Subject: 36 V battery pack for our e-bike conversion kit

Hello,

We sell e-bike conversion kits, and the battery rides in a padded frame bag. We need a shrink-wrapped lithium battery pack for it, without a hard case. The bag keeps off rain and hard knocks. We expect to take 30,000 packs a year.

The pack stands on end in a pocket 250 mm high, 100 mm wide and 85 mm deep. The bag opens at the top, so the leads must come out there; a slot in front takes their loose length. Each needs at least 150 mm outside the pack, connector included. The whole pack may weigh 2.5 kg at most.

Our controller is built for 36 V nominal, 42 V at most. It draws up to 18 A on a climb, for ten minutes at a time, and about 8 A otherwise. It has a male XT60, so the pack needs the female. Our charger gives 2 A up to 42 V through a 5.5 x 2.1 mm barrel plug, centre positive. For the range we promise, we need at least 380 Wh nominal. Riders are out in anything from -10 to 35 °C.

Handling is rough. People press the pack down with a flat hand, say 100 N on the top. A strap buckle of about 40 x 30 mm bears on a broad face with up to 50 N. Somebody will pull on a lead with 50 N. None of this may harm the cells or their connections.

The pack must protect itself against overcharging, deep discharge, overheating and a short at either connector. It has to pass the UN 38.3 transport tests.

We are aiming at 115 euros ex works. Most of that will go on cells, so please keep special tooling and the number of costly parts down.

Regards,
Purchasing, conversion kits

---

**What the controller and the bag ask for**

A lithium cell gives 3.6 V nominal, so 36 V means ten groups in series, and 42 V is their full charge. The energy target sets the groups. Three 3.5 Ah cells in parallel give 3 x 3.5 x 36 = 378 Wh, just short. Four 2.6 Ah cells give 374 Wh. Four common 3 Ah cells give 432 Wh, and each then carries 18 / 4 = 4.5 A against its 10 A rating. That makes forty 18650 cells.

Four loads shape the rest: a hand on the top, a buckle on a broad face, a pull on a lead, and the heat of a ten-minute climb.

**Forty cells in one layer**

The cells lie across the pack's depth, ten rows of four. Their 65 mm length plus 4 mm of cover on each face gives 73 mm.

Nested rows would save about 24 mm of height, but add half a pitch of width: 95.6 + 10.1 = 105.7 mm, too much for a 100 mm pocket. Height is what we have to spare, so a square grid wins. It also lets every connection run straight.

Two PC-ABS V0 holders grip the cell ends at 20.2 mm pitch, leaving 1.8 mm between cans. Each pocket is 18.6 mm for an 18.4 mm cell. Four crush ribs, 18.3 mm across at the pocket's floor, take up the play, so road shocks go into plastic and not into the welds. A lip with a 15 mm hole stops the cell endwise.

**Carrying 18 A across the faces**

Rows alternate in polarity, so current zigzags between the two faces. Nine nickel plates each join one group's positive ends to the next group's negative ends. Each has four webs of 8 x 0.2 mm: 18 A / 6.4 mm² = 2.8 A/mm². Copper would conduct better, but nickel takes a resistance weld readily, and over such a short link its loss is small.

The two end groups are different, because the whole current must run sideways to one exit. A 13 x 0.2 mm nickel strip would carry it in 2.6 mm² at best. A tinned copper bar of 4.5 x 0.8 mm soldered along the strip gives 3.6 mm² of a far better conductor.

Paper rings on the positive ends keep nickel off the negative rim of the can. Plates on one face stand at least 7.2 mm apart.

**A bay on top for the protection board**

The board needs an 11 mm bay. On a broad face it would make the pack 84 mm deep in an 85 mm pocket. On top it uses spare height and sits where the leads must leave.

A separate moulded tray would need its own tool. Instead, each holder has a 9 mm rim with ribs, slotted for a 1 mm glass-epoxy partition. The 70 x 56 mm board is glued to that. Both holders are the same part, so one mould makes all 60,000 a year. This is where the cost aim decides the layout.

The board's four MOSFETs give off up to 0.4 W each. A soft pad, squeezed from 5 to 4.4 mm, passes their heat to a 2 mm aluminium plate of 48 cm² under the lid.

The protector is set to trip at 24 A, with a tolerance of 15 % at most. That is 20.4 to 27.6 A: above the 18 A of a climb, and below the 28.9 A that the main wires can carry. Set to 28 A, it might trip only after the wires had overheated.

**Keeping a hand, a buckle and a tug off the cells**

The aluminium plate rests on both rims and also takes the push on the top. Suppose all 100 N lands on its narrowest strip from rim to rim, 22.8 mm wide beside the lead window, over a 58.5 mm span. The moment is 100 x 58.5 / 4 = 1,460 N·mm on 15.2 mm³, or 96 MPa; the alloy yields near 190 MPa.

Each broad face has paper, 1 mm of foam and a 0.5 mm glass-epoxy board. The widest hollow under them is about 18 mm, at the copper bar, whose top lies 0.5 mm below the holder's lips. Under the buckle's 0.042 MPa the board bends about 0.3 mm there.

The side boards span 51.5 mm over the wires, where a finger may press with some 50 N. At 1.5 mm thick they have a plate stiffness of about 5,150 N·mm and bend 0.017 x 50 x 51.5² / 5,150 = 0.4 mm in the middle, and about 1.3 mm at a free end. A 0.5 mm board would bend 27 times as far. Firm 5 mm glass-epoxy strips on the holders keep the boards 2 mm off the main wires; foam would let them sink. Notches 1 mm deep take the strips over the solder tabs, and one pattern serves all four.

A nylon tie rated at 180 N holds all three leads to the board and partition. A 50 N pull straight up bends the partition alone to about 68 MPa averaged across its width (50 x 58.5 / 4 on 10.8 mm³). Even three times that at the tie's holes, about 200 MPa, is below the 300 MPa or so that glass-epoxy bears in bending. The load ends in the holders' grooves.

**Two crossed sleeves for a skin**

One shrink tube leaves two sides open. So the inner PVC sleeve goes on sideways and the outer one from end to end, each covering the other's openings. The lid's 18 mm hole passes both connectors. Afterwards silicone closes it round the leads, on a foam collar.

**Processes at 30,000 a year**

- **Holders:** injection moulded, with 0.6° draft, cores between the pockets for even walls, and no undercuts.
- **Nickel:** a progressive die, which gives the rounded corners and weld dimples in one pass.
- **Copper bars:** sheared from strip of the finished width, with one bend.
- **Aluminium plate:** blanked, tumbled and anodised, so that it insulates over a live board.
- **Paper, foam and thermal pad:** steel-rule dies, so flat outlines only.
- **Glass-epoxy boards:** sheared rectangles, drilled where leads or the tie pass.
- **Side strips:** notches milled across a 5 mm glass-epoxy sheet, which is then sawn into strips.

Cells, paper rings, MOSFETs, thermistor, tie, filament tape, heat-shrink and both connectors are bought.

**Order of assembly**

1. Fill one holder with ringed cells, glue in the thermistor, press on the second holder and stick on the paper liner.
2. Solder the bars to the end strips and the main wires to the bars on the bench, away from the cells.
3. Weld one face, turn the block, weld the other.
4. Solder the leads to the board, fix it to the partition, tie the leads down and slide the partition into its grooves. Then connect the pack's main and balance wires.
5. Add the side strips, foam, paper and boards, thread the connectors through the lid, close it and tape round the block.
6. Shrink the inner sleeve, then the outer, and seal the lead exit.

**Check against the brief**

- **Pocket 250 x 100 x 85 mm:** met. The body is 216.5 x 95.6 x 73 mm; the leads arch to about 227 mm.
- **Mass 2.5 kg:** met, about 2.3 kg, of which the cells are 40 x 47.4 g = 1.9 kg.
- **380 Wh, 36 V nominal, 42 V at most:** met, 432 Wh from ten groups.
- **150 mm of lead:** met, about 200 mm for the XT60 and 230 mm for the charge socket.
- **Connectors:** met, a female XT60 and a 5.5 x 2.1 mm socket, centre positive, rated 3 A for the charger's 2 A.
- **18 A for ten minutes, -10 to 35 °C:** to be tested. Losses are 37 W at 20 A, so about 30 W at 18 A. In ten minutes that warms 2.3 kg by some 9 K.
- **100 N on the top:** met on the plate, at 96 MPa. Over the lead exit and over the notch for the balance plug there is no metal under the thin laminate; to be tested.
- **50 N buckle:** to be tested. The board bends about 0.3 mm against 0.5 mm of room, but the foam's give on the lips comes on top.
- **50 N pull:** the tie and partition are strong enough. Whether a lead creeps through the tie, or a connector comes off its lead, is to be tested.
- **Self-protection and UN 38.3:** missed until a fuse backs up the protector; then both are to be tested.
- **115 euros:** not costed. One holder mould, plain sheared boards and common 3 Ah cells serve it, but parts, fuse and labour have still to be priced.

I accept these weak spots, except the first, which must be cured:

- If the protector fails, nothing else breaks a short. The positive main wire needs a fuse at its copper bar. Still to be worked out are a type that breaks 42 V DC at the pack's short-circuit current, carries 18 A in a warm pack and fits the 6 mm between liner and side board, and how it is joined and held.
- At a steady 20 A on a hot day the film over the aluminium may reach an estimated 66 °C, and the cells' cut-off would end the ride early.
- The wrap reaches only IP40, so the bag has to keep the rain off.
- Service means cutting the sleeves off.

The model that follows still lacks this fuse. It guards against a fire, so the pack can't be released until it is in.

design.py (build123d, millimetres) builds the pieces and their assembly, and ends with product, the parts list, where each made piece names the folder of its shop programs. Its other words: bodies: what moves as one, the first standing still; joins: how the copies of a body hold; flexible: thin and springy; order: each copy with the way it comes from, and how far; in_place: wound, tied or threaded where it sits; yearly: how many are made in a year; spec: the ratings, loads, sizes and flows of such a product; tools: tool points with their payload; harnesses: wires and cables with their ends, holds and runs, cut to length.

FILE: design.py
"""Shrink-wrapped e-bike battery: forty 18650 cells, 10 in series x 4 in parallel, 36 V 12 Ah, 20 A."""
from math import cos, radians, sin, tan

from build123d import *


# Cells, in pockets to the standard "cell holder 18650"
ROWS, COLUMNS, PITCH = 10, 4, 20.2
CELL_D, CELL_L, CAP_D, VENT_D, VENT_DEPTH = 18.4, 65, 8, 14, 0.6
RING_D, RING_HOLE = 18, 12
POCKET_D, POCKET_DEPTH, HOLDER_WALL, LIP, LIP_HOLE, CHANNEL_SINK = 18.6, 7, 1.2, 1.5, 15, 0.3
MOUTH_D, MOUTH_L, RIB_CREST_D, RIB_R, RIB_L, RIB_NOSE = 19.6, 1.2, 18.3, 0.6, 4, 1.5
CORE_D, EDGE_CORE_D, EDGE_CORE_IN, HOLDER_R, DRAFT = 6.5, 3, 3.3, 4, 0.6
HOLDER_W = (COLUMNS - 1) * PITCH + POCKET_D + 2 * HOLDER_WALL
HOLDER_H = (ROWS - 1) * PITCH + POCKET_D + 2 * HOLDER_WALL
COLUMN_X = [(k - (COLUMNS - 1) / 2) * PITCH for k in range(COLUMNS)]

# Sheet stock
PAPER, PAD, LAMINATE, TAPE, INNER_FILM, OUTER_FILM = 0.25, 1, 0.5, 0.15, 0.15, 0.2
CORNER_R = 1

# Sides: firm strips hold a stiff board 2 mm clear of the main wires, and are notched over the solder tabs
SIDE_STRIP, SIDE_BOARD, STRIP_INSET, TAB_NOTCH = 5, 1.5, 1, (5.5, 1)

# Nickel: 6.4 mm2 in a bridge; an end strip carries a copper bar of 3.6 mm2. Each cell vents through 17 mm2 at least
NICKEL_T, RAIL_W, STRIP_PLAY = 0.2, 8, 0.6
RAIL_L = (COLUMNS - 1) * PITCH + RAIL_W
DIMPLE_D, DIMPLE_PITCH, WELD_SLOT = 2, 4.6, (13, 1.2)
TAB_W, TAB_L, TAB_R, TAB_PLAY = 4, 13, 0.4, 0.4
TAB_X = HOLDER_W / 2 + TAB_PLAY
BUS_W, BUS_T, BUS_EDGE, BUS_TAB_L, BUS_SINK, BUS_NOTCH = 4.5, 0.8, 9, 16, 0.6, 0.7
BUS_FROM, BUS_X, BUS_OFFSET = -RAIL_L / 2, HOLDER_W / 2 - BUS_SINK, BUS_EDGE - BUS_W / 2

# Body
EDGE_R, CURL, CURL_R, BAY_H = 2.5, 10, 8, 11
W = HOLDER_W + 2 * (SIDE_STRIP + SIDE_BOARD + TAPE + INNER_FILM + OUTER_FILM)
D = CELL_L + 2 * (PAPER + LIP + PAPER + PAD + LAMINATE + TAPE + INNER_FILM + OUTER_FILM)
H = PAD + HOLDER_H + BAY_H + 2 * (LAMINATE + INNER_FILM + OUTER_FILM)
FLAT_W, FLAT_D, FLAT_H = (size - 2 * EDGE_R for size in (W, D, H))
TAPE_W, TAPE_SPACING = 20, 90
LIP_Y = CELL_L / 2 + PAPER
BASE_Z = OUTER_FILM + INNER_FILM
BLOCK_Z = BASE_Z + LAMINATE + PAD + HOLDER_H / 2
LID_Z = BLOCK_Z + HOLDER_H / 2 + BAY_H
ROW_Z = [BLOCK_Z + (k - (ROWS - 1) / 2) * PITCH for k in range(ROWS)]

# Liner, and the thermistor on two inner cells in the middle of the block
LINER_W, LINER_LEG = 50.5, 191
LINER_X = COLUMN_X[-1] + CELL_D / 2 + PAPER
SENSOR_D, SENSOR_L, SENSOR_Y, SENSOR_HOLE = 3, 4, 11, 9
SENSOR_X = COLUMN_X[1] - ((CELL_D + SENSOR_D) ** 2 - PITCH**2) ** 0.5 / 2
SENSOR_DROP = ROW_Z[-1] - BLOCK_Z

# Bay: a ribbed rim on each holder carries the spreader, and holds the partition in a groove
SPREADER_T, SPREADER_NOTCH, SPREADER_WINDOW, WINDOW_Y = 2, (20, 30), (23, 31), -6.5
RIM_H = BAY_H - SPREADER_T
POSTS, POST_W, POST_DEPTH = 9, 1.6, 3.2
PARTITION, GROOVE_W, GROOVE_UP = (73, 64.5, 1), 1.2, 1
PARTITION_Z = BLOCK_Z + HOLDER_H / 2 + GROOVE_UP

# Protection board: all wires lie on pads on its top, and nothing stands out below it
BMS_L, BMS_W, BMS_T = 70, 56, 1.6
BMS_Z = PARTITION_Z + PARTITION[2]
BMS_TOP = BMS_Z + BMS_T
FET_SIZE, GAP_PAD, GAP_PAD_AT = (5, 6, 1), (12, 16, 5), (28.3, -8.25)
FET_AT = [(GAP_PAD_AT[0] + x, GAP_PAD_AT[1] + y) for y in (-3.75, 3.75) for x in (-3, 3)]  # two for discharge, two for charge
SPREADER_Z = LID_Z - SPREADER_T
MINUS_AT, PLUS_AT, RED_AT, BLACK_AT, CHARGE_AT = (25.5, -22.5), (25.5, 5.2), (28.5, 17.5), (25, 24.8), (1, 19)

# Leads: tied down side by side, then bent up through the lid
WIRE_D, CABLE_D, LEAD_PITCH, LEAD_BEND, LEAD_RISE, LEAD_FLAT = 3.7, 4, 3.9, 14.5, 50, 3.5
TIE_AT, TIE_W, TIE_T, TIE_HEAD, TIE_HOLE = (11, 4.5), 3.6, 1.2, (4.6, 6.2, 6.4), 4
TIE_SPAN = 2 * LEAD_PITCH + CABLE_D
CABLE_X, BLACK_X, RED_X = (TIE_AT[0] + k * LEAD_PITCH for k in (-1, 0, 1))
LEAD_Z, LEAD_OUT = BMS_TOP + CABLE_D / 2, Vector(0, -1, 0).rotate(Axis.X, -LEAD_RISE)
EXIT_AT, EXIT_D, FILM_HOLE, SEAL_D, SEAL_CAP = (TIE_AT[0], -10.5), 18, 22, 30, 0.8
COLLAR_W, COLLAR_SLOT, COLLAR_SLOT_Y = 22, (12.5, 7.5), 1.4

# XT60 female: length x width of body and nose, contacts at the standard's 7.2
XT_BODY, XT_NOSE, XT_BODY_L, XT_NOSE_L, XT_PITCH = (15.7, 8.1), (14.3, 6.7), 7.7, 8.2, 7.2
XT_CHAMFER, XT_PANEL, XT_KEYWAY, XT_RIB, XT_EDGE_R = (3.6, 2.7), (9, 5.5, 0.4), (2.4, 1.2), (1.2, 4.2, 1.1), 0.5
CONTACT_D, CONTACT_BORE, CUP_L, CUP_FLOOR = 4.4, 3.5, 5.2, 1
CUP_SLEEVE_L, SHRINK_WALL, SHRINK_GRIP, BOOT_L, BOOT_NECK, NECK_PITCH = 6, 0.3, 0.04, 24, 14, 3.8
PLUG = Pos(22.5, -81.5, 74.5) * Rot(0, 0, -22)

# Barrel socket for a 5.5 x 2.1 plug
JACK_D, JACK_L, RELIEF_D, RELIEF_L, JACK_SHOULDER, SHOULDER_R, JACK_EDGE_R = 11.2, 35, (7.5, 9.6), 11, 17, 40, 0.6
RELIEF_SLOTS, RELIEF_PITCH, RELIEF_SLOT_W, RELIEF_CORE_D, RELIEF_SPINE = 4, 2.3, 0.9, 6.5, 2
GRIP_RIBS, GRIP_D, GRIP_PITCH, GRIP_FROM = 4, 11.8, 1.6, 24.5
JACK_BORE, JACK_PIN, JACK_PIN_L, JACK_DEPTH, JACK_SHELL_D, JACK_CABLE = 5.7, 2, 11.5, 10, 7.5, 22
JACK = Pos(15, -92, 67) * Rot(0, 0, 47) * Rot(0, 21, 0)

UP = (Align.CENTER, Align.CENTER, Align.MIN)
DOWN = (Align.CENTER, Align.CENTER, Align.MAX)
ABOVE, BELOW, LEFT, RIGHT = (0, 0, 1), (0, 0, -1), (-1, 0, 0), (1, 0, 0)
OUTWARD = ((0, -1, 0), (0, 1, 0))  # from the front, from the back


def sheet(length, width, thickness):
    with BuildPart() as part:
        with BuildSketch():
            RectangleRounded(length, width, CORNER_R)
        extrude(amount=thickness)
    return part.part


def laminate(length, width, thickness=LAMINATE):
    with BuildPart() as part:
        Box(length, width, thickness, align=UP)
    return part.part


def tube(outside, bore, length):
    with BuildPart() as part:
        Cylinder(outside / 2, length, align=UP)
        Hole(bore / 2)
    return part.part


def make_cell():
    with BuildPart() as cell:
        Cylinder(CELL_D / 2, CELL_L, align=UP)
        with BuildSketch(Plane.XY.offset(CELL_L)):  # vent groove round the positive cap
            Circle(VENT_D / 2)
            Circle(CAP_D / 2, mode=Mode.SUBTRACT)
        extrude(amount=-VENT_DEPTH, mode=Mode.SUBTRACT)
    return cell.part


def make_terminal_ring():
    return tube(RING_D, RING_HOLE, PAPER)


def pocket():
    """The room for a cell's end, with a lead-in and four crush ribs that grip the cell."""
    slope = tan(radians(DRAFT))
    with BuildPart() as room:
        Cone(POCKET_D / 2 + POCKET_DEPTH * slope, POCKET_D / 2, POCKET_DEPTH, align=DOWN)
        with Locations((0, 0, -POCKET_DEPTH)):
            Cone(MOUTH_D / 2, POCKET_D / 2, MOUTH_L, align=UP)
        with PolarLocations(RIB_CREST_D / 2 + RIB_R, 4, 45):
            Cone(RIB_R - RIB_L * slope, RIB_R, RIB_L, align=DOWN, mode=Mode.SUBTRACT)
            with Locations((0, 0, -RIB_L)):
                Cone(RIB_R / 2, RIB_R - RIB_L * slope, RIB_NOSE, align=DOWN, mode=Mode.SUBTRACT)
    return room.part


def make_cell_holder():
    """Pockets below z = 0, lips above, the rim toward +y. The nickel lies in channels between the lips, clear of their floors."""
    floor, room = Plane.XY.offset(-CHANNEL_SINK), pocket()
    end_rows = [(0, side * (ROWS - 1) * PITCH / 2) for side in (-1, 1)]
    with BuildSketch() as cores:  # between the pockets, for even walls
        with GridLocations(PITCH, PITCH, COLUMNS - 1, ROWS - 1):
            Circle(CORE_D / 2)
        for grid in (HOLDER_W - 2 * EDGE_CORE_IN, PITCH, 2, ROWS - 1), (PITCH, HOLDER_H - 2 * EDGE_CORE_IN, COLUMNS - 1, 2):
            with GridLocations(*grid):
                Circle(EDGE_CORE_D / 2)
    with BuildPart() as holder:
        with BuildSketch(floor):
            RectangleRounded(HOLDER_W, HOLDER_H, HOLDER_R)
            with Locations(end_rows), Locations((-HOLDER_W / 2, -BUS_OFFSET)):  # notches for the bus bars' tabs
                Rectangle(2 * BUS_NOTCH, BUS_W + STRIP_PLAY, mode=Mode.SUBTRACT)
            add(cores.sketch, mode=Mode.SUBTRACT)
        extrude(amount=CHANNEL_SINK - POCKET_DEPTH)
        draft([face for face in holder.faces() if face.bounding_box().size.Z > 1], floor, -DRAFT)
        with BuildSketch(floor):
            RectangleRounded(HOLDER_W, HOLDER_H, HOLDER_R)
            Rectangle(HOLDER_W, HOLDER_H / 2 + RIM_H, align=(Align.CENTER, Align.MIN))
            add(cores.sketch, mode=Mode.SUBTRACT)
            with GridLocations(PITCH, PITCH, COLUMNS, ROWS):
                Circle(LIP_HOLE / 2, mode=Mode.SUBTRACT)
            with GridLocations(0, PITCH, 1, ROWS):  # channels for rails, rungs, tabs and bus bars
                Rectangle(HOLDER_W, RAIL_W + STRIP_PLAY, mode=Mode.SUBTRACT)
            with GridLocations(PITCH, 0, COLUMNS, 1):
                Rectangle(RAIL_W + STRIP_PLAY, (ROWS - 1) * PITCH, mode=Mode.SUBTRACT)
            with GridLocations(COLUMNS * PITCH, PITCH, 2, ROWS - 1):
                Rectangle(PITCH, TAB_W + STRIP_PLAY, mode=Mode.SUBTRACT)
            with Locations(end_rows):
                Rectangle(HOLDER_W, BUS_EDGE + STRIP_PLAY / 2, align=(Align.CENTER, Align.MAX), mode=Mode.SUBTRACT)
        extrude(amount=CHANNEL_SINK + LIP, taper=DRAFT)
        with BuildSketch(floor), Locations((0, HOLDER_H / 2)):  # the rim's ribs, slotted for the partition
            with Locations((0, RIM_H)), GridLocations((HOLDER_W - 2 * HOLDER_R - POST_W) / (POSTS - 1), 0, POSTS, 1):
                Rectangle(POST_W, RIM_H + HOLDER_WALL / 2, align=(Align.CENTER, Align.MAX))
            with Locations((0, GROOVE_UP + GROOVE_W / 2)):
                Rectangle(HOLDER_W, GROOVE_W, mode=Mode.SUBTRACT)
        extrude(amount=-POST_DEPTH, taper=DRAFT)
        with GridLocations(PITCH, PITCH, COLUMNS, ROWS):
            add(room, mode=Mode.SUBTRACT)
    return holder.part


def folded(start, fold, length, width, thickness, radius):
    """A strip along x whose end is folded down over the holder's edge as a solder tab."""
    with BuildPart() as part:
        with BuildSketch(Plane.XZ) as section:
            Polygon((start, 0), (fold, 0), (fold, -length), (fold + thickness, -length), (fold + thickness, thickness), (start, thickness), align=None)
            fillet(section.vertices().sort_by_distance((fold, 0))[0], radius)
            fillet(section.vertices().sort_by_distance((fold + thickness, thickness))[0], radius + thickness)
        extrude(amount=width / 2, both=True)
    return part.part


def nickel(outline, rows):
    """A plate with a balance tab. At each cell two weld dimples stand astride a long slot, which sends the weld current through the cell's end."""
    with BuildPart() as plate:
        extrude(outline, NICKEL_T)
        add(folded(COLUMN_X[-1], TAB_X, TAB_L, TAB_W, NICKEL_T, TAB_R), rotation=(0, 0, 180))
        with GridLocations(PITCH, PITCH, COLUMNS, rows), GridLocations(0, DIMPLE_PITCH, 1, 2):
            Cone(DIMPLE_D / 2, DIMPLE_D / 2 + PAPER, PAPER, align=DOWN)
            with Locations((0, 0, NICKEL_T)):
                Cone(DIMPLE_D / 2, DIMPLE_D / 2 + PAPER, PAPER, align=DOWN, mode=Mode.SUBTRACT)
        with BuildSketch(), GridLocations(PITCH, PITCH, COLUMNS, rows):
            SlotOverall(*WELD_SLOT)
        extrude(amount=NICKEL_T, mode=Mode.SUBTRACT)
    return plate.part


def make_bridge_plate():
    with BuildSketch() as ladder:
        RectangleRounded(RAIL_L, PITCH + RAIL_W, CORNER_R)
        with GridLocations(PITCH, 0, COLUMNS - 1, 1):
            RectangleRounded(PITCH - RAIL_W, PITCH - RAIL_W, CORNER_R, mode=Mode.SUBTRACT)
    return nickel(ladder.sketch, 2)


def make_end_strip():
    with BuildSketch() as strip, Locations((0, BUS_EDGE)):
        RectangleRounded(RAIL_L, BUS_EDGE + RAIL_W / 2, CORNER_R, align=(Align.CENTER, Align.MAX))
    return nickel(strip.sketch, 1)


def make_bus_bar():
    return folded(BUS_FROM, BUS_X, BUS_TAB_L, BUS_W, BUS_T, BUS_T)


def make_liner():
    """Fish paper over the top and both sides of the cells; the top row's axes lie in z = 0."""
    with BuildPart() as liner:
        with BuildSketch(Plane.XZ):
            for radius, mode in (CELL_D / 2 + PAPER, Mode.ADD), (CELL_D / 2, Mode.SUBTRACT):
                with Locations((0, -LINER_LEG)):
                    RectangleRounded(2 * (COLUMN_X[-1] + radius), 2 * (LINER_LEG + radius), radius, mode=mode)
        extrude(amount=LINER_W / 2, both=True)
        split(bisect_by=Plane.XY.offset(-LINER_LEG))
        with BuildSketch(Plane.YZ), Locations((SENSOR_Y, -SENSOR_DROP)):
            Circle(SENSOR_HOLE / 2)
        extrude(amount=-W / 2, mode=Mode.SUBTRACT)
    return liner.part


def make_thermistor():
    with BuildPart() as bead:
        Sphere(SENSOR_D / 2)
        Cylinder(SENSOR_D / 2, SENSOR_L, align=UP)
    return bead.part


def with_tie_holes(plate):
    with BuildPart() as part:
        add(plate)
        with Locations(TIE_AT), GridLocations(TIE_SPAN + TIE_T, 0, 2, 1):
            Hole(TIE_HOLE / 2)
    return part.part


def make_partition():
    return with_tie_holes(laminate(*PARTITION))


def make_bms_board():
    return with_tie_holes(sheet(BMS_L, BMS_W, BMS_T))


def make_cable_tie():
    """Closed round the three leads, the board and the partition; the board's top lies in z = 0."""
    with BuildPart() as tie:
        with BuildSketch(Plane.XZ) as loop:
            with Locations((0, CABLE_D)):
                Rectangle(TIE_SPAN, CABLE_D + BMS_TOP - PARTITION_Z, align=(Align.CENTER, Align.MAX))
            inside = fillet(loop.vertices().group_by(Axis.Y)[-1], CABLE_D / 2)
            offset(amount=TIE_T)
            add(inside, mode=Mode.SUBTRACT)
        extrude(amount=TIE_W / 2, both=True)
        with Locations((-TIE_SPAN / 2, 0)):
            Box(*TIE_HEAD, align=(Align.MAX, Align.CENTER, Align.MIN))
    return tie.part


def make_mosfet():
    with BuildPart() as package:
        Box(*FET_SIZE, align=UP)
    return package.part


def make_thermal_pad():
    return sheet(*GAP_PAD)


def make_heat_spreader():
    with BuildPart() as plate:
        with BuildSketch() as outline:
            Rectangle(FLAT_W, FLAT_D)
            with Locations((-FLAT_W / 2, 0)):  # over the balance socket
                Rectangle(*SPREADER_NOTCH, align=(Align.MIN, Align.CENTER), mode=Mode.SUBTRACT)
            with Locations((EXIT_AT[0], WINDOW_Y)):  # round the leads, their collar and their tie
                Rectangle(*SPREADER_WINDOW, mode=Mode.SUBTRACT)
            fillet(outline.vertices(), CORNER_R)
        extrude(amount=SPREADER_T)
    return plate.part


def make_lead_collar():
    """Foam that closes the lid's hole round the leads: the floor for the sealant."""
    with BuildPart() as collar:
        with BuildSketch():
            RectangleRounded(COLLAR_W, COLLAR_W, CORNER_R)
            with Locations((0, COLLAR_SLOT_Y)):
                RectangleRounded(*COLLAR_SLOT, CORNER_R, mode=Mode.SUBTRACT)
        extrude(amount=SPREADER_T)
    return collar.part


def make_face_insulator():
    return sheet(FLAT_W, FLAT_H, PAPER)


def make_face_foam():
    return sheet(FLAT_W, FLAT_H, PAD)


def make_side_strip():
    """It stands on a holder's side. One pattern of notches clears the nickel tabs on the left and the bus bars' tabs on the right."""
    tabs = [*NODE_Z, *[z - k * BUS_OFFSET / 2 for z in NODE_Z[::ROWS] for k in (1, 2)]]
    with BuildPart() as strip:
        Box(POCKET_DEPTH, FLAT_H - 2 * STRIP_INSET, SIDE_STRIP, align=UP)
        with Locations(*[(0, z - H / 2, 0) for z in tabs]):
            Box(POCKET_DEPTH, *TAB_NOTCH, align=UP, mode=Mode.SUBTRACT)
    return strip.part


def make_base_foam():
    return sheet(FLAT_W, FLAT_D, PAD)


def make_face_stiffener():
    return laminate(FLAT_W, FLAT_H)


def make_side_stiffener():
    return laminate(FLAT_D, FLAT_H, SIDE_BOARD)


def make_base_stiffener():
    return laminate(FLAT_W, FLAT_D)


def make_top_stiffener():
    with BuildPart() as lid:
        add(make_base_stiffener())
        with Locations(EXIT_AT):  # both connectors pass
            Hole(EXIT_D / 2)
    return lid.part


def make_tape_band():
    with BuildPart() as band:
        with BuildSketch():
            for inset, mode in (BASE_Z, Mode.ADD), (BASE_Z + TAPE, Mode.SUBTRACT):
                RectangleRounded(W - 2 * inset, D - 2 * inset, EDGE_R - inset, mode=mode)
        extrude(amount=TAPE_W / 2, both=True)
    return band.part


def body(inset):
    with BuildPart() as block:
        Box(W - 2 * inset, D - 2 * inset, H - 2 * inset)
        fillet(block.edges(), EDGE_R - inset)
    return block.part


def make_inner_sleeve():
    """Shrunk on along x: its ends curl over the sides."""
    with BuildPart() as sleeve:
        add(body(OUTER_FILM))
        add(body(OUTER_FILM + INNER_FILM), mode=Mode.SUBTRACT)
        with BuildSketch(Plane.YZ):
            RectangleRounded(D - 2 * CURL, H - 2 * CURL, CURL_R)
        extrude(amount=W, both=True, mode=Mode.SUBTRACT)
        with Locations(EXIT_AT):
            Cylinder(FILM_HOLE / 2, H, align=UP, mode=Mode.SUBTRACT)
    return sleeve.part


def make_outer_sleeve():
    """Shrunk on along z: its ends curl over the top and the base."""
    with BuildPart() as sleeve:
        add(body(0))
        add(body(OUTER_FILM), mode=Mode.SUBTRACT)
        with BuildSketch():
            RectangleRounded(W - 2 * CURL, D - 2 * CURL, CURL_R)
        extrude(amount=H, both=True, mode=Mode.SUBTRACT)
    return sleeve.part


def bend(start, heading, toward, radius, angle=90):
    """Points along a wire that leaves start along heading and turns toward one side."""
    turns = [radians(angle * k / 4) for k in range(5)]
    return [Vector(start) + (Vector(heading) * sin(turn) + Vector(toward) * (1 - cos(turn))) * radius for turn in turns]


def upsweep(x):
    """A lead's bend from the tie up into the lid's hole."""
    return bend((x, TIE_AT[1] - LEAD_FLAT, LEAD_Z), OUTWARD[0], ABOVE, LEAD_BEND, LEAD_RISE)


def make_lead_seal():
    """It fills the holes of lid and film from the collar up, and laps over the film's edge."""
    with BuildPart() as seal:
        for diameter, z, height in (EXIT_D, 0, LAMINATE), (FILM_HOLE, LAMINATE, INNER_FILM), (SEAL_D, LAMINATE + INNER_FILM, SEAL_CAP):
            with Locations((*EXIT_AT, z)):
                Cylinder(diameter / 2, height, align=UP)
        with BuildSketch(Plane(upsweep(BLACK_X)[-1] - (0, 0, LID_Z), RIGHT, LEAD_OUT)):
            SlotOverall(TIE_SPAN, CABLE_D)
        extrude(amount=EXIT_D, both=True, mode=Mode.SUBTRACT)
    return seal.part


def make_xt60_housing():
    """Its back in z = 0, the nose down, the chamfered negative side toward +x."""
    with BuildPart() as housing:
        for (length, width), depth in (XT_BODY, XT_BODY_L), (XT_NOSE, XT_BODY_L + XT_NOSE_L):
            x, y = length / 2, width / 2
            along, across = (c * width / XT_BODY[1] for c in XT_CHAMFER)
            with BuildSketch() as outline:
                Polygon((-x, -y), (x - along, -y), (x, across - y), (x, y - across), (x - along, y), (-x, y), align=None)
                fillet(outline.vertices(), XT_EDGE_R)
            extrude(amount=-depth)
        with Locations((-XT_CHAMFER[0] / 2, 0, -XT_BODY_L / 2)), GridLocations(0, XT_BODY[1], 1, 2):  # grip panels
            Box(XT_PANEL[0], 2 * XT_PANEL[2], XT_PANEL[1], mode=Mode.SUBTRACT)
        with Locations((0, -XT_NOSE[1] / 2, -XT_BODY_L)):
            Box(XT_KEYWAY[0], 2 * XT_KEYWAY[1], XT_NOSE_L, align=DOWN, mode=Mode.SUBTRACT)
        with Locations((0, 0, -XT_BODY_L - XT_NOSE_L)):
            Box(*XT_RIB, align=DOWN)
        with GridLocations(XT_PITCH, 0, 2, 1):
            Hole(CONTACT_D / 2)
    return housing.part


def make_xt60_contact():
    with BuildPart() as contact:
        with Locations((0, 0, -XT_BODY_L - XT_NOSE_L)):
            Cylinder(CONTACT_D / 2, XT_BODY_L + XT_NOSE_L + CUP_L, align=UP)
            Cylinder(CONTACT_BORE / 2, XT_NOSE_L, align=UP, mode=Mode.SUBTRACT)
        with Locations((0, 0, CUP_FLOOR)):  # solder cup
            Cylinder(WIRE_D / 2, CUP_L, align=UP, mode=Mode.SUBTRACT)
    return contact.part


def make_cup_sleeve():
    return tube(CONTACT_D + 2 * SHRINK_WALL, CONTACT_D - SHRINK_GRIP, CUP_SLEEVE_L)


def make_plug_boot():
    """Shrunk over both cup sleeves and down onto the pair of wires."""
    cups, wires = (XT_PITCH, CONTACT_D + 2 * SHRINK_WALL - SHRINK_GRIP), (NECK_PITCH, NECK_PITCH)
    with BuildPart() as boot:
        for wall, mode in (SHRINK_WALL, Mode.ADD), (0, Mode.SUBTRACT):
            for z, (pitch, width) in (0, cups), (CUP_SLEEVE_L, cups), (BOOT_NECK, wires), (BOOT_L, wires):
                with BuildSketch(Plane.XY.offset(z)):
                    SlotCenterToCenter(pitch, width + 2 * wall)
            loft(ruled=True, mode=mode)
    return boot.part


def make_socket_body():
    """The cable enters at z = 0; the mouth is down."""
    with BuildPart() as socket:
        with Locations(*[(0, 0, -GRIP_FROM - k * GRIP_PITCH) for k in range(GRIP_RIBS)]):
            Cylinder(GRIP_D / 2, GRIP_PITCH / 2)
        Box(JACK_D / 3, 2 * JACK_D, JACK_L, align=DOWN, mode=Mode.SUBTRACT)  # the ribs lie on two sides
        with BuildSketch(Plane.XZ) as profile:
            Polygon((0, 0), (0, -JACK_L), (JACK_D / 2, -JACK_L), (JACK_D / 2, -JACK_SHOULDER),
                    (RELIEF_D[1] / 2, -RELIEF_L), (RELIEF_D[0] / 2, 0), align=None)
            fillet(profile.vertices().sort_by_distance((JACK_D / 2, -JACK_SHOULDER))[0], SHOULDER_R)
            fillet([v for v in profile.vertices() if v.X > 0 and v.Y in (0, -JACK_L)], JACK_EDGE_R)
        revolve(axis=Axis.Z)
        for k in range(1, RELIEF_SLOTS + 1):  # strain relief: slots on both sides of a spine
            with BuildSketch(Plane.XY.offset(-k * RELIEF_PITCH)):
                Circle(JACK_D / 2)
                Circle(RELIEF_CORE_D / 2, mode=Mode.SUBTRACT)
                Rectangle(RELIEF_SPINE, JACK_D, mode=Mode.SUBTRACT)
            extrude(amount=RELIEF_SLOT_W / 2, both=True, mode=Mode.SUBTRACT)
        Cylinder(CABLE_D / 2, JACK_CABLE, align=DOWN, mode=Mode.SUBTRACT)  # the cable is moulded in as far as the contacts
        with Locations((0, 0, -JACK_L)):
            Cylinder(JACK_SHELL_D / 2, JACK_DEPTH, align=UP, mode=Mode.SUBTRACT)
        Hole(JACK_PIN / 2)
    return socket.part


def make_socket_shell():
    return tube(JACK_SHELL_D, JACK_BORE, JACK_DEPTH)


def make_socket_pin():
    with BuildPart() as pin:
        Cylinder(JACK_PIN / 2, JACK_PIN_L, align=DOWN)
        fillet(pin.edges().sort_by(Axis.Z)[0], JACK_EDGE_R)
    return pin.part


# Places. Group k is row k from the bottom; its plus end is at the front if k is even. Node n lies at the back if n is even.
FRONT, BACK = Rot(90, 0, 0), Rot(-90, 0, 0)
FACES = (FRONT, BACK)
SIDES = [Pos(0, 0, H / 2) * Rot(0, 0, turn) * FRONT for turn in (-90, 90)]
CELLS = [Pos(x, 0, z) * FACES[k % 2] * Pos(0, 0, -CELL_L / 2) for k, z in enumerate(ROW_Z) for x in COLUMN_X]
NODE_Z = [ROW_Z[0], *[z + PITCH / 2 for z in ROW_Z[:-1]], ROW_Z[-1]]
NODES = [Pos(0, 0, z) * FACES[1 - n % 2] * Pos(0, 0, LIP_Y) for n, z in enumerate(NODE_Z)]
HOLDER_Y = LIP_Y - POCKET_DEPTH / 2
CONTACTS = [PLUG * Pos(side * XT_PITCH / 2, 0, 0) for side in (-1, 1)]  # plus, minus
PIN_TAG = JACK * Pos(0, 0, -JACK_CABLE)

if __name__ == "__main__":
    cell, ring, holder, bridge = make_cell(), make_terminal_ring(), make_cell_holder(), make_bridge_plate()
    skins = [Pos(0, 0, H / 2) * face * Pos(0, 0, LIP_Y + LIP) for face in FACES]
    assembly = Compound(children=[
        *[Pos(0, 0, BLOCK_Z) * Rot(0, 0, turn) * FRONT * Pos(0, 0, LIP_Y) * holder for turn in (0, 180)],  # Cell holder
        *[place * cell for place in CELLS],  # Cell
        *[place * Pos(0, 0, CELL_L) * ring for place in CELLS],  # Terminal ring
        *[place * bridge for place in NODES[1:-1]],  # Bridge plate
        *[place * make_end_strip() for place in NODES[::ROWS]],  # End strip
        *[place * Pos(0, BUS_OFFSET, NICKEL_T) * make_bus_bar() for place in NODES[::ROWS]],  # Bus bar
        Pos(0, 0, ROW_Z[-1]) * make_liner(),  # Liner-1
        Pos(SENSOR_X, SENSOR_Y, BLOCK_Z) * Rot(0, -90, 0) * make_thermistor(),  # Thermistor-1
        Pos(0, 0, PARTITION_Z) * make_partition(),  # Partition-1
        Pos(0, 0, BMS_Z) * make_bms_board(),  # BMS board-1
        *[Pos(*at, BMS_TOP) * make_mosfet() for at in FET_AT],  # MOSFET
        Pos(*TIE_AT, BMS_TOP) * make_cable_tie(),  # Cable tie-1
        Pos(*GAP_PAD_AT, SPREADER_Z - GAP_PAD[2]) * make_thermal_pad(),  # Thermal pad-1
        Pos(0, 0, SPREADER_Z) * make_heat_spreader(),  # Heat spreader-1
        Pos(*EXIT_AT, SPREADER_Z) * make_lead_collar(),  # Lead collar-1
        *[place * make_face_insulator() for place in skins],  # Face insulator
        *[place * Pos(0, 0, PAPER) * make_face_foam() for place in skins],  # Face foam
        *[place * Pos(0, 0, PAPER + PAD) * make_face_stiffener() for place in skins],  # Face stiffener
        *[Pos(0, y, 0) * side * Pos(0, 0, HOLDER_W / 2) * make_side_strip() for side in SIDES for y in (-HOLDER_Y, HOLDER_Y)],  # Side strip
        *[side * Pos(0, 0, HOLDER_W / 2 + SIDE_STRIP) * make_side_stiffener() for side in SIDES],  # Side stiffener
        Pos(0, 0, LID_Z) * make_top_stiffener(),  # Top stiffener-1
        Pos(0, 0, BASE_Z + LAMINATE) * make_base_foam(),  # Base foam-1
        Pos(0, 0, BASE_Z) * make_base_stiffener(),  # Base stiffener-1
        *[Pos(0, 0, (H + side * TAPE_SPACING) / 2) * make_tape_band() for side in (-1, 1)],  # Tape band
        Pos(0, 0, H / 2) * make_inner_sleeve(),  # Inner sleeve-1
        Pos(0, 0, H / 2) * make_outer_sleeve(),  # Outer sleeve-1
        Pos(0, 0, LID_Z) * make_lead_seal(),  # Lead seal-1
        PLUG * make_xt60_housing(),  # XT60 housing-1
        *[place * make_xt60_contact() for place in CONTACTS],  # XT60 contact
        *[place * make_cup_sleeve() for place in CONTACTS],  # Cup sleeve
        PLUG * make_plug_boot(),  # Plug boot-1
        JACK * make_socket_body(),  # Socket body-1
        JACK * Pos(0, 0, -JACK_L) * make_socket_shell(),  # Socket shell-1
        PIN_TAG * make_socket_pin(),  # Socket pin-1
    ])


def group(row):
    return [f"Cell-{row * COLUMNS + k + 1}" for k in range(COLUMNS)] if 0 <= row < ROWS else []


def put(copies, way, travel=30):
    return {"put": [copies] if isinstance(copies, str) else copies, "from": way, "travel": travel}


def made(material, finish, *names, **words):
    return {name: {"folder": name.lower().replace(" ", "_"), "material": material, "finish": finish, **words} for name in names}


NICKEL = ["End strip-1", *[f"Bridge plate-{n}" for n in range(1, ROWS)], "End strip-2"]  # nodes B0 to B10
FETS = [f"MOSFET-{k + 1}" for k in range(len(FET_AT))]
XT60, SOCKET = "XT60 female connector 30 A", "DC barrel line socket 5.5 x 2.1, 48 V 3 A"

# Wiring: main wires in the right channel, balance and sensor wires in the left one
# The power wires are AWG14 in 200 C silicone, good for 28.9 A; the protector trips at 24 A
CONDUCTOR_D, WIRE_BEND, LAP_RISE = 1.9, 9.5, 20
CHANNEL_X, MAIN_X = LINER_X + 2, BUS_X + BUS_T + CONDUCTOR_D / 2
SOLDER_Y, MAIN_SOLDER_Y, BRANCH_DROP = 21, 20, 14
TRUNK = {"t1": (8, 7), "t2": (6, 5), "t3": (4, 3), "t4": (2, 1, 0)}  # tapes down the balance harness, and the nodes that leave after each
TO_RIGHT, TO_LEFT = Vector(RIGHT).rotate(Axis.Y, -LAP_RISE), Vector(LEFT).rotate(Axis.Y, LAP_RISE)  # off the board's pads
# The leads arch over the front edge and hang down through these points
RED_WAY = [(17, -22, 224), (19, -34, 221), (19, -43, 213), (19, -52.5, 198), (19, -62.5, 172.5), (19, -70.5, 143), (19.5, -76, 120)]
BLACK_WAY = [(13, -22, 222.5), (15, -36, 219.5), (15, -47, 211), (16, -57.5, 196), (18, -68.5, 172.5), (21, -76.5, 143), (23, -80, 120)]
CABLE_WAY = [(9, -23, 224.5), (10.5, -34, 221.5), (11, -42.5, 214), (11, -53.5, 197), (12, -64.5, 172.5), (14, -73.5, 143), (15, -79, 120), (15.5, -86.5, 91)]


def pad(ref, **words):
    return {"board": "BMS board-1", "ref": ref, **words}


def soldered(copy, at, out, **words):
    return {"on": copy, "by": "solder", "at": at, "out": out, **words}


def taped(x, y, z, along):
    return {"by": "tape", "on": "Liner-1", "at": (x, y, z), "along": along, "after": "@BMS"}


def tied(x):
    return {"by": "Cable tie-1", "at": (x, TIE_AT[1], LEAD_Z), "along": OUTWARD[0], "after": "Cable tie-1"}


def dressed(*via):
    """A run that the fitter bends by hand; it is cut to the length of its way."""
    return {"via": via, "dressed": True}


def hanging(x, way, connector):
    """The run from the tie through the seal, and along a smooth curve to a connector."""
    inside = upsweep(x)
    curve = Edge.make_spline([inside[-1] + LEAD_OUT * CABLE_D, *map(Vector, way), connector.position], [LEAD_OUT, -connector.z_axis.direction], scale=False)
    steps = round(curve.length / 5)
    return dressed("tie", 0, *inside[1:], *[curve @ (k / steps) for k in range(steps)], "plug")


def main_wire(net, colour, end, ref, at, tapes):
    """From a bus bar's tab across the channel, up it under tapes, and over the corner cell onto the board."""
    bar, z = f"Bus bar-{end + 1}", NODE_Z[end * ROWS] - BUS_OFFSET
    foot = bend((MAIN_X, at[1] + WIRE_BEND, z), OUTWARD[0], ABOVE, WIRE_BEND)
    head = bend((MAIN_X, at[1], LEAD_Z - WIRE_BEND), ABOVE, LEFT, WIRE_BEND)
    holds = {f"t{k + 1}": taped(MAIN_X, at[1], height, ABOVE) for k, height in enumerate(tapes)}
    return {"name": f"Main wire {net}", "after": bar, "holds": holds,
            "ends": {"tab": soldered(bar, (MAIN_X, MAIN_SOLDER_Y, z), OUTWARD[0]), "bms": pad(ref, out=TO_RIGHT, after="@BMS")},
            "runs": [dressed("tab", 0, *foot, *[word for name in holds for word in (name, 0)], *head, "bms")],
            "wires": [[net, "tab.1", "bms.1", f"AWG14 silicone {colour}", 20]]}


def discharge_lead(net, colour, pole, ref, slack, x, way):
    """From the board in a slack bend to the tie, then through the seal and the boot into a solder cup."""
    contact, cup = f"XT60 contact-{pole + 1}", CONTACTS[pole] * Pos(0, 0, CUP_FLOOR)
    neck = [(PLUG * Pos((pole - 0.5) * NECK_PITCH, 0, z)).position for z in (BOOT_L, BOOT_NECK)]
    return {"name": f"Discharge lead {net}", "after": contact, "holds": {"tie": tied(x)},
            "ends": {"bms": pad(ref, out=TO_LEFT, after="@plug"), "plug": soldered(contact, cup.position, ABOVE)},
            "runs": [["bms", slack, "tie"], hanging(x, way + neck, cup)],
            "wires": [[net, "bms.1", "plug.1", f"AWG14 silicone {colour}", 20]]}


harnesses = [
    main_wire("B-", "black", 0, "J2", MINUS_AT, ROW_Z[1::4]),
    main_wire("B+", "red", 1, "J3", PLUS_AT, []),
    {"name": "Balance", "after": "@BMS",
     "ends": {"bms": pad("J1"), **{f"n{n}": soldered(plate, [-CHANNEL_X, OUTWARD[1 - n % 2][1] * SOLDER_Y, NODE_Z[n]], OUTWARD[n % 2])
                                  for n, plate in enumerate(NICKEL)}},
     "holds": {name: taped(-CHANNEL_X, 0, NODE_Z[nodes[0]] + BRANCH_DROP, BELOW) for name, nodes in TRUNK.items()},
     "runs": [["bms", 36, "t1", 41, "t2", 41, "t3", 41, "t4"], ["bms", 46, "n9"], ["bms", 30, "n10"],
              *[[name, length, f"n{n}"] for name, nodes in TRUNK.items() for n, length in zip(nodes, (28, 45, 54))]],
     "wires": [[f"B{n}", f"bms.{ROWS + 1 - n}", f"n{n}.1", "AWG26 " + {0: "black", ROWS: "red"}.get(n, "white"), 0.05] for n in range(ROWS + 1)]},
    {"name": "Sensor", "after": "Thermistor-1",
     "ends": {"bead": {"on": "Thermistor-1", "by": "lead", "at": [SENSOR_X - SENSOR_L, SENSOR_Y, BLOCK_Z], "out": LEFT, "row": OUTWARD[1], "pitch": 1},
              "bms": pad("J7", after="@BMS")},
     "holds": {"low": taped(-CHANNEL_X, SENSOR_Y, ROW_Z[5], ABOVE), "high": taped(-CHANNEL_X, SENSOR_Y, NODE_Z[9], ABOVE)},
     "runs": [["bead", 33, (-LINER_X, SENSOR_Y, BLOCK_Z), "low", 71, "high", 31, "bms"]],
     "wires": [["TS2", "bead.1", "bms.1", "AWG30 black", 0.001], ["B5", "bead.2", "bms.2", "AWG30 black", 0.001]]},
    discharge_lead("P+", "red", 0, "J4", 22, RED_X, RED_WAY),
    discharge_lead("P-", "black", 1, "J5", 29, BLACK_X, BLACK_WAY),
    # bought with its socket moulded on: pin 1 is the centre pin, pin 2 the shell. The jacket ends behind the tie
    {"name": "Charge lead", "after": "Socket body-1", "holds": {"tie": tied(CABLE_X)},
     "ends": {"bms": pad("J6", out=TO_RIGHT.rotate(Axis.Z, -55)),
              "plug": {"on": "Socket body-1", "by": "mould", "at": PIN_TAG.position, "out": JACK.z_axis.direction}},
     "runs": [["bms", 16, "tie"], hanging(CABLE_X, CABLE_WAY + [(JACK * Pos(0, 0, -z)).position for z in (0, RELIEF_L)], PIN_TAG)],
     "cables": [{"kind": "2x0.5 cable", "d": CABLE_D, "from": "bms", "to": "plug", "cores": [["C+", "1", "1", "red", 2], ["P-", "2", "2", "black", 2]]}]},
]

product = {
    "name": "Shrink-wrapped e-bike lithium battery pack 36 V 12 Ah",
    "yearly": 30000,
    "pieces": {
        **made("PC-ABS V0", "black plastic", "Cell holder"),
        **made("nickel alloy 200", "nickel", "Bridge plate", "End strip"),
        **made("copper ETP", "tin", "Bus bar"),
        **made("vulcanised fibre", "#3f6b58 paper", "Liner", "Face insulator"),
        **made("foam", "black foam", "Face foam", "Base foam", "Lead collar"),  # closed-cell EVA
        **made("G10 laminate", "#d6c445 plastic", "Face stiffener", "Side stiffener", "Top stiffener", "Base stiffener", "Partition", "Side strip"),
        **made("FR4", "green plastic", "BMS board"),
        **made("silicone", "grey rubber", "Thermal pad"),  # ceramic-filled, 3 W/mK
        **made("aluminium 5052-H32", "black anodised aluminium", "Heat spreader"),
        **made("PVC", "#0070f4 plastic", "Inner sleeve", "Outer sleeve", set=True),  # shrink film for 85 C, set by heat
        **made("silicone", "white rubber", "Lead seal"),
        "Cup sleeve": {"bought": "heat-shrink sleeve 6 x 6, polyolefin", "material": "LDPE", "finish": "black plastic"},
        "Plug boot": {"bought": "heat-shrink sleeve 12 x 24, polyolefin", "material": "LDPE", "finish": "black plastic"},
        "Cell": {"bought": "lithium cell 18650 3.6 V 3 Ah 10 A", "material": "nickel-plated steel can", "finish": "#7cc47f plastic", "grams": 47.4},
        "Terminal ring": {"bought": "self-adhesive fish paper ring 18 x 12 x 0.25", "material": "vulcanised fibre", "finish": "#3f6b58 paper"},
        "Cable tie": {"bought": "cable tie 3.6 x 140, nylon, 180 N", "material": "pa66", "finish": "natural white nylon", "grams": 0.4, "flexible": True},
        "MOSFET": {"bought": "N-channel MOSFET 80 V 2.6 mOhm, 5 x 6, 0.4 W", "finish": "black plastic", "grams": 0.1},
        "Thermistor": {"bought": "NTC thermistor 10k, epoxy bead with leads", "finish": "black plastic", "grams": 0.2},
        "Tape band": {"bought": "glass filament tape 20 x 0.15", "material": "PET", "finish": "white plastic", "grams": 1.2},
        "XT60 housing": {"bought": XT60, "material": "PA6", "finish": "#ffd23c plastic", "grams": 1.3},
        "XT60 contact": {"bought": XT60, "material": "brass", "finish": "gold", "grams": 1.2},
        "Socket body": {"bought": SOCKET, "material": "PVC", "finish": "black plastic", "grams": 3},
        "Socket shell": {"bought": SOCKET, "material": "brass", "finish": "nickel", "grams": 1.5},
        "Socket pin": {"bought": SOCKET, "material": "brass", "finish": "nickel", "grams": 0.2},
    },
    "bodies": {"pack": []},  # the plug and the socket swing free on their leads
    "joins": [
        # glue is also the sticky back of paper, foam and tape, the spreader's transfer tape and the gap pad's own tack
        *[[f"Terminal ring-{k}", f"Cell-{k}", "glue"] for k in range(1, len(CELLS) + 1)],
        *[[f"Cell-{k}", f"Cell holder-{n}", "press"] for k in range(1, len(CELLS) + 1) for n in (1, 2)],  # on the crush ribs
        *[[f"Bus bar-{k}", f"End strip-{k}", "solder"] for k in (1, 2)],  # sweated on over its whole length
        # resistance projection welds, both electrodes from outside, on the dimples astride each slot
        *[[plate, cell, "weld"] for n, plate in enumerate(NICKEL) for cell in group(n - 1) + group(n)],
        *[["Liner-1", cell, "glue"] for cell in group(ROWS - 1) + [group(row)[k] for row in range(ROWS - 1) for k in (0, -1)]],
        *[["Thermistor-1", group(ROWS // 2 - k)[1], "glue"] for k in (0, 1)],
        *[[plate, f"Cell holder-{k}", "glue"] for plate in ("Partition-1", "Heat spreader-1") for k in (1, 2)],
        ["BMS board-1", "Partition-1", "glue"], ["Cable tie-1", "Partition-1", "tie"],
        *[[fet, "BMS board-1", "solder"] for fet in FETS],
        ["Thermal pad-1", "Heat spreader-1", "glue"], ["Heat spreader-1", "Top stiffener-1", "glue"], ["Lead collar-1", "Top stiffener-1", "glue"],
        *[[f"{a}-{k}", f"{b}-{k}", "glue"] for k in (1, 2) for a, b in (
            ("Face insulator", "Cell holder"), ("Face foam", "Face insulator"), ("Face stiffener", "Face foam"))],
        *[[f"Side strip-{k + 1}", other, "glue"] for k in range(4) for other in (f"Cell holder-{k % 2 + 1}", f"Side stiffener-{k // 2 + 1}")],
        *[["Base foam-1", other, "glue"] for other in ("Cell holder-1", "Cell holder-2", "Base stiffener-1")],
        *[[f"Tape band-{k}", f"{board} stiffener-{n}", "glue"] for k in (1, 2) for board in ("Face", "Side") for n in (1, 2)],
        # heat-shrunk, not pressed: left free, a cup sleeve would close to 3 across and the boot to 6
        *[[f"Cup sleeve-{k}", other, "press"] for k in (1, 2) for other in (f"XT60 contact-{k}", "Plug boot-1")],
        *[["Lead seal-1", other, "glue"] for other in ("Top stiffener-1", "Inner sleeve-1")],
    ],
    "harnesses": harnesses,
    "order": [
        {"put": ["Cell holder-2"]},
        *[{"group": f"cell {k + 1}", "steps": [{"put": [f"Cell-{k + 1}"]}, put(f"Terminal ring-{k + 1}", OUTWARD[k // COLUMNS % 2])]}
          for k in range(len(CELLS))],
        put([f"@cell {k + 1}" for k in range(len(CELLS))], OUTWARD[0]),
        put("Thermistor-1", OUTWARD[0], CELL_L), put("Cell holder-1", OUTWARD[0]), put("Liner-1", ABOVE, H),
        # bar and main wire are soldered to each end strip on the bench, away from cells and holders
        *[{"group": f"terminal {k}", "steps": [{"put": [f"End strip-{k}"]}, put(f"Bus bar-{k}", OUTWARD[1])]} for k in (1, 2)],
        put(NICKEL[1::2], OUTWARD[0]), put(["@terminal 1", *NICKEL[2:-1:2], "@terminal 2"], OUTWARD[1]),
        {"group": "plug", "steps": [{"put": ["XT60 housing-1", "XT60 contact-1", "XT60 contact-2"]},
                                    put(["Cup sleeve-1", "Cup sleeve-2"], ABOVE), put("Plug boot-1", ABOVE)]},
        # the leads are soldered and tied before the partition slides into its grooves; then B-, B+ and last the plugs are joined
        {"group": "BMS", "steps": [{"put": ["BMS board-1"]}, put(FETS, ABOVE), put("@plug", OUTWARD[0]),
                                   put(["Socket body-1", "Socket shell-1", "Socket pin-1"], OUTWARD[0]),
                                   put("Partition-1", BELOW), {"put": ["Cable tie-1"], "in_place": "tied"}]},
        put("@BMS", LEFT, W),
        put(["Side strip-1", "Side strip-2"], LEFT), put(["Side strip-3", "Side strip-4"], RIGHT),
        *[put(f"Face {layer}-{k + 1}", OUTWARD[k], 2) for layer in ("insulator", "foam", "stiffener") for k in (0, 1)],
        put("Side stiffener-1", LEFT), put("Side stiffener-2", RIGHT),
        put("Base foam-1", BELOW), put("Base stiffener-1", BELOW),
        {"group": "lid", "steps": [{"put": ["Top stiffener-1"]}, put("Heat spreader-1", BELOW), put("Lead collar-1", BELOW), put("Thermal pad-1", BELOW)]},
        put("@lid", ABOVE, 10),  # both connectors are first threaded through its hole
        {"put": ["Tape band-1", "Tape band-2"], "in_place": "wound"},
        # each sleeve goes on loose and is shrunk before the next step; the leads are threaded through the inner one
        put("Inner sleeve-1", LEFT, 120), put("Outer sleeve-1", BELOW, 240),
        {"put": ["Lead seal-1"], "in_place": "poured"},
    ],
    # IP40 is the wrap's; the XT60's sockets are IP20 and stay at 42 V or less, though the pack is swapped off load
    "spec": {"volts": 36, "amps": 20, "hz": 0, "ka": 0.54, "watts_lost": 37, "cooling": "AN", "ip": 40, "grams": 2320,
             "mates": [["Cell-1", "cell 18650"], ["Cell holder-1", "cell holder 18650"], ["Cell holder-2", "cell holder 18650"],
                       ["XT60 housing-1", "XT60 female"], ["Socket shell-1", "barrel 5.5x2.1"]],
             "swap": {"pull": ABOVE, "grip": "Outer sleeve-1", "release": "unplug the XT60, undo the bag's strap", "live": False, "tools": False}},
}
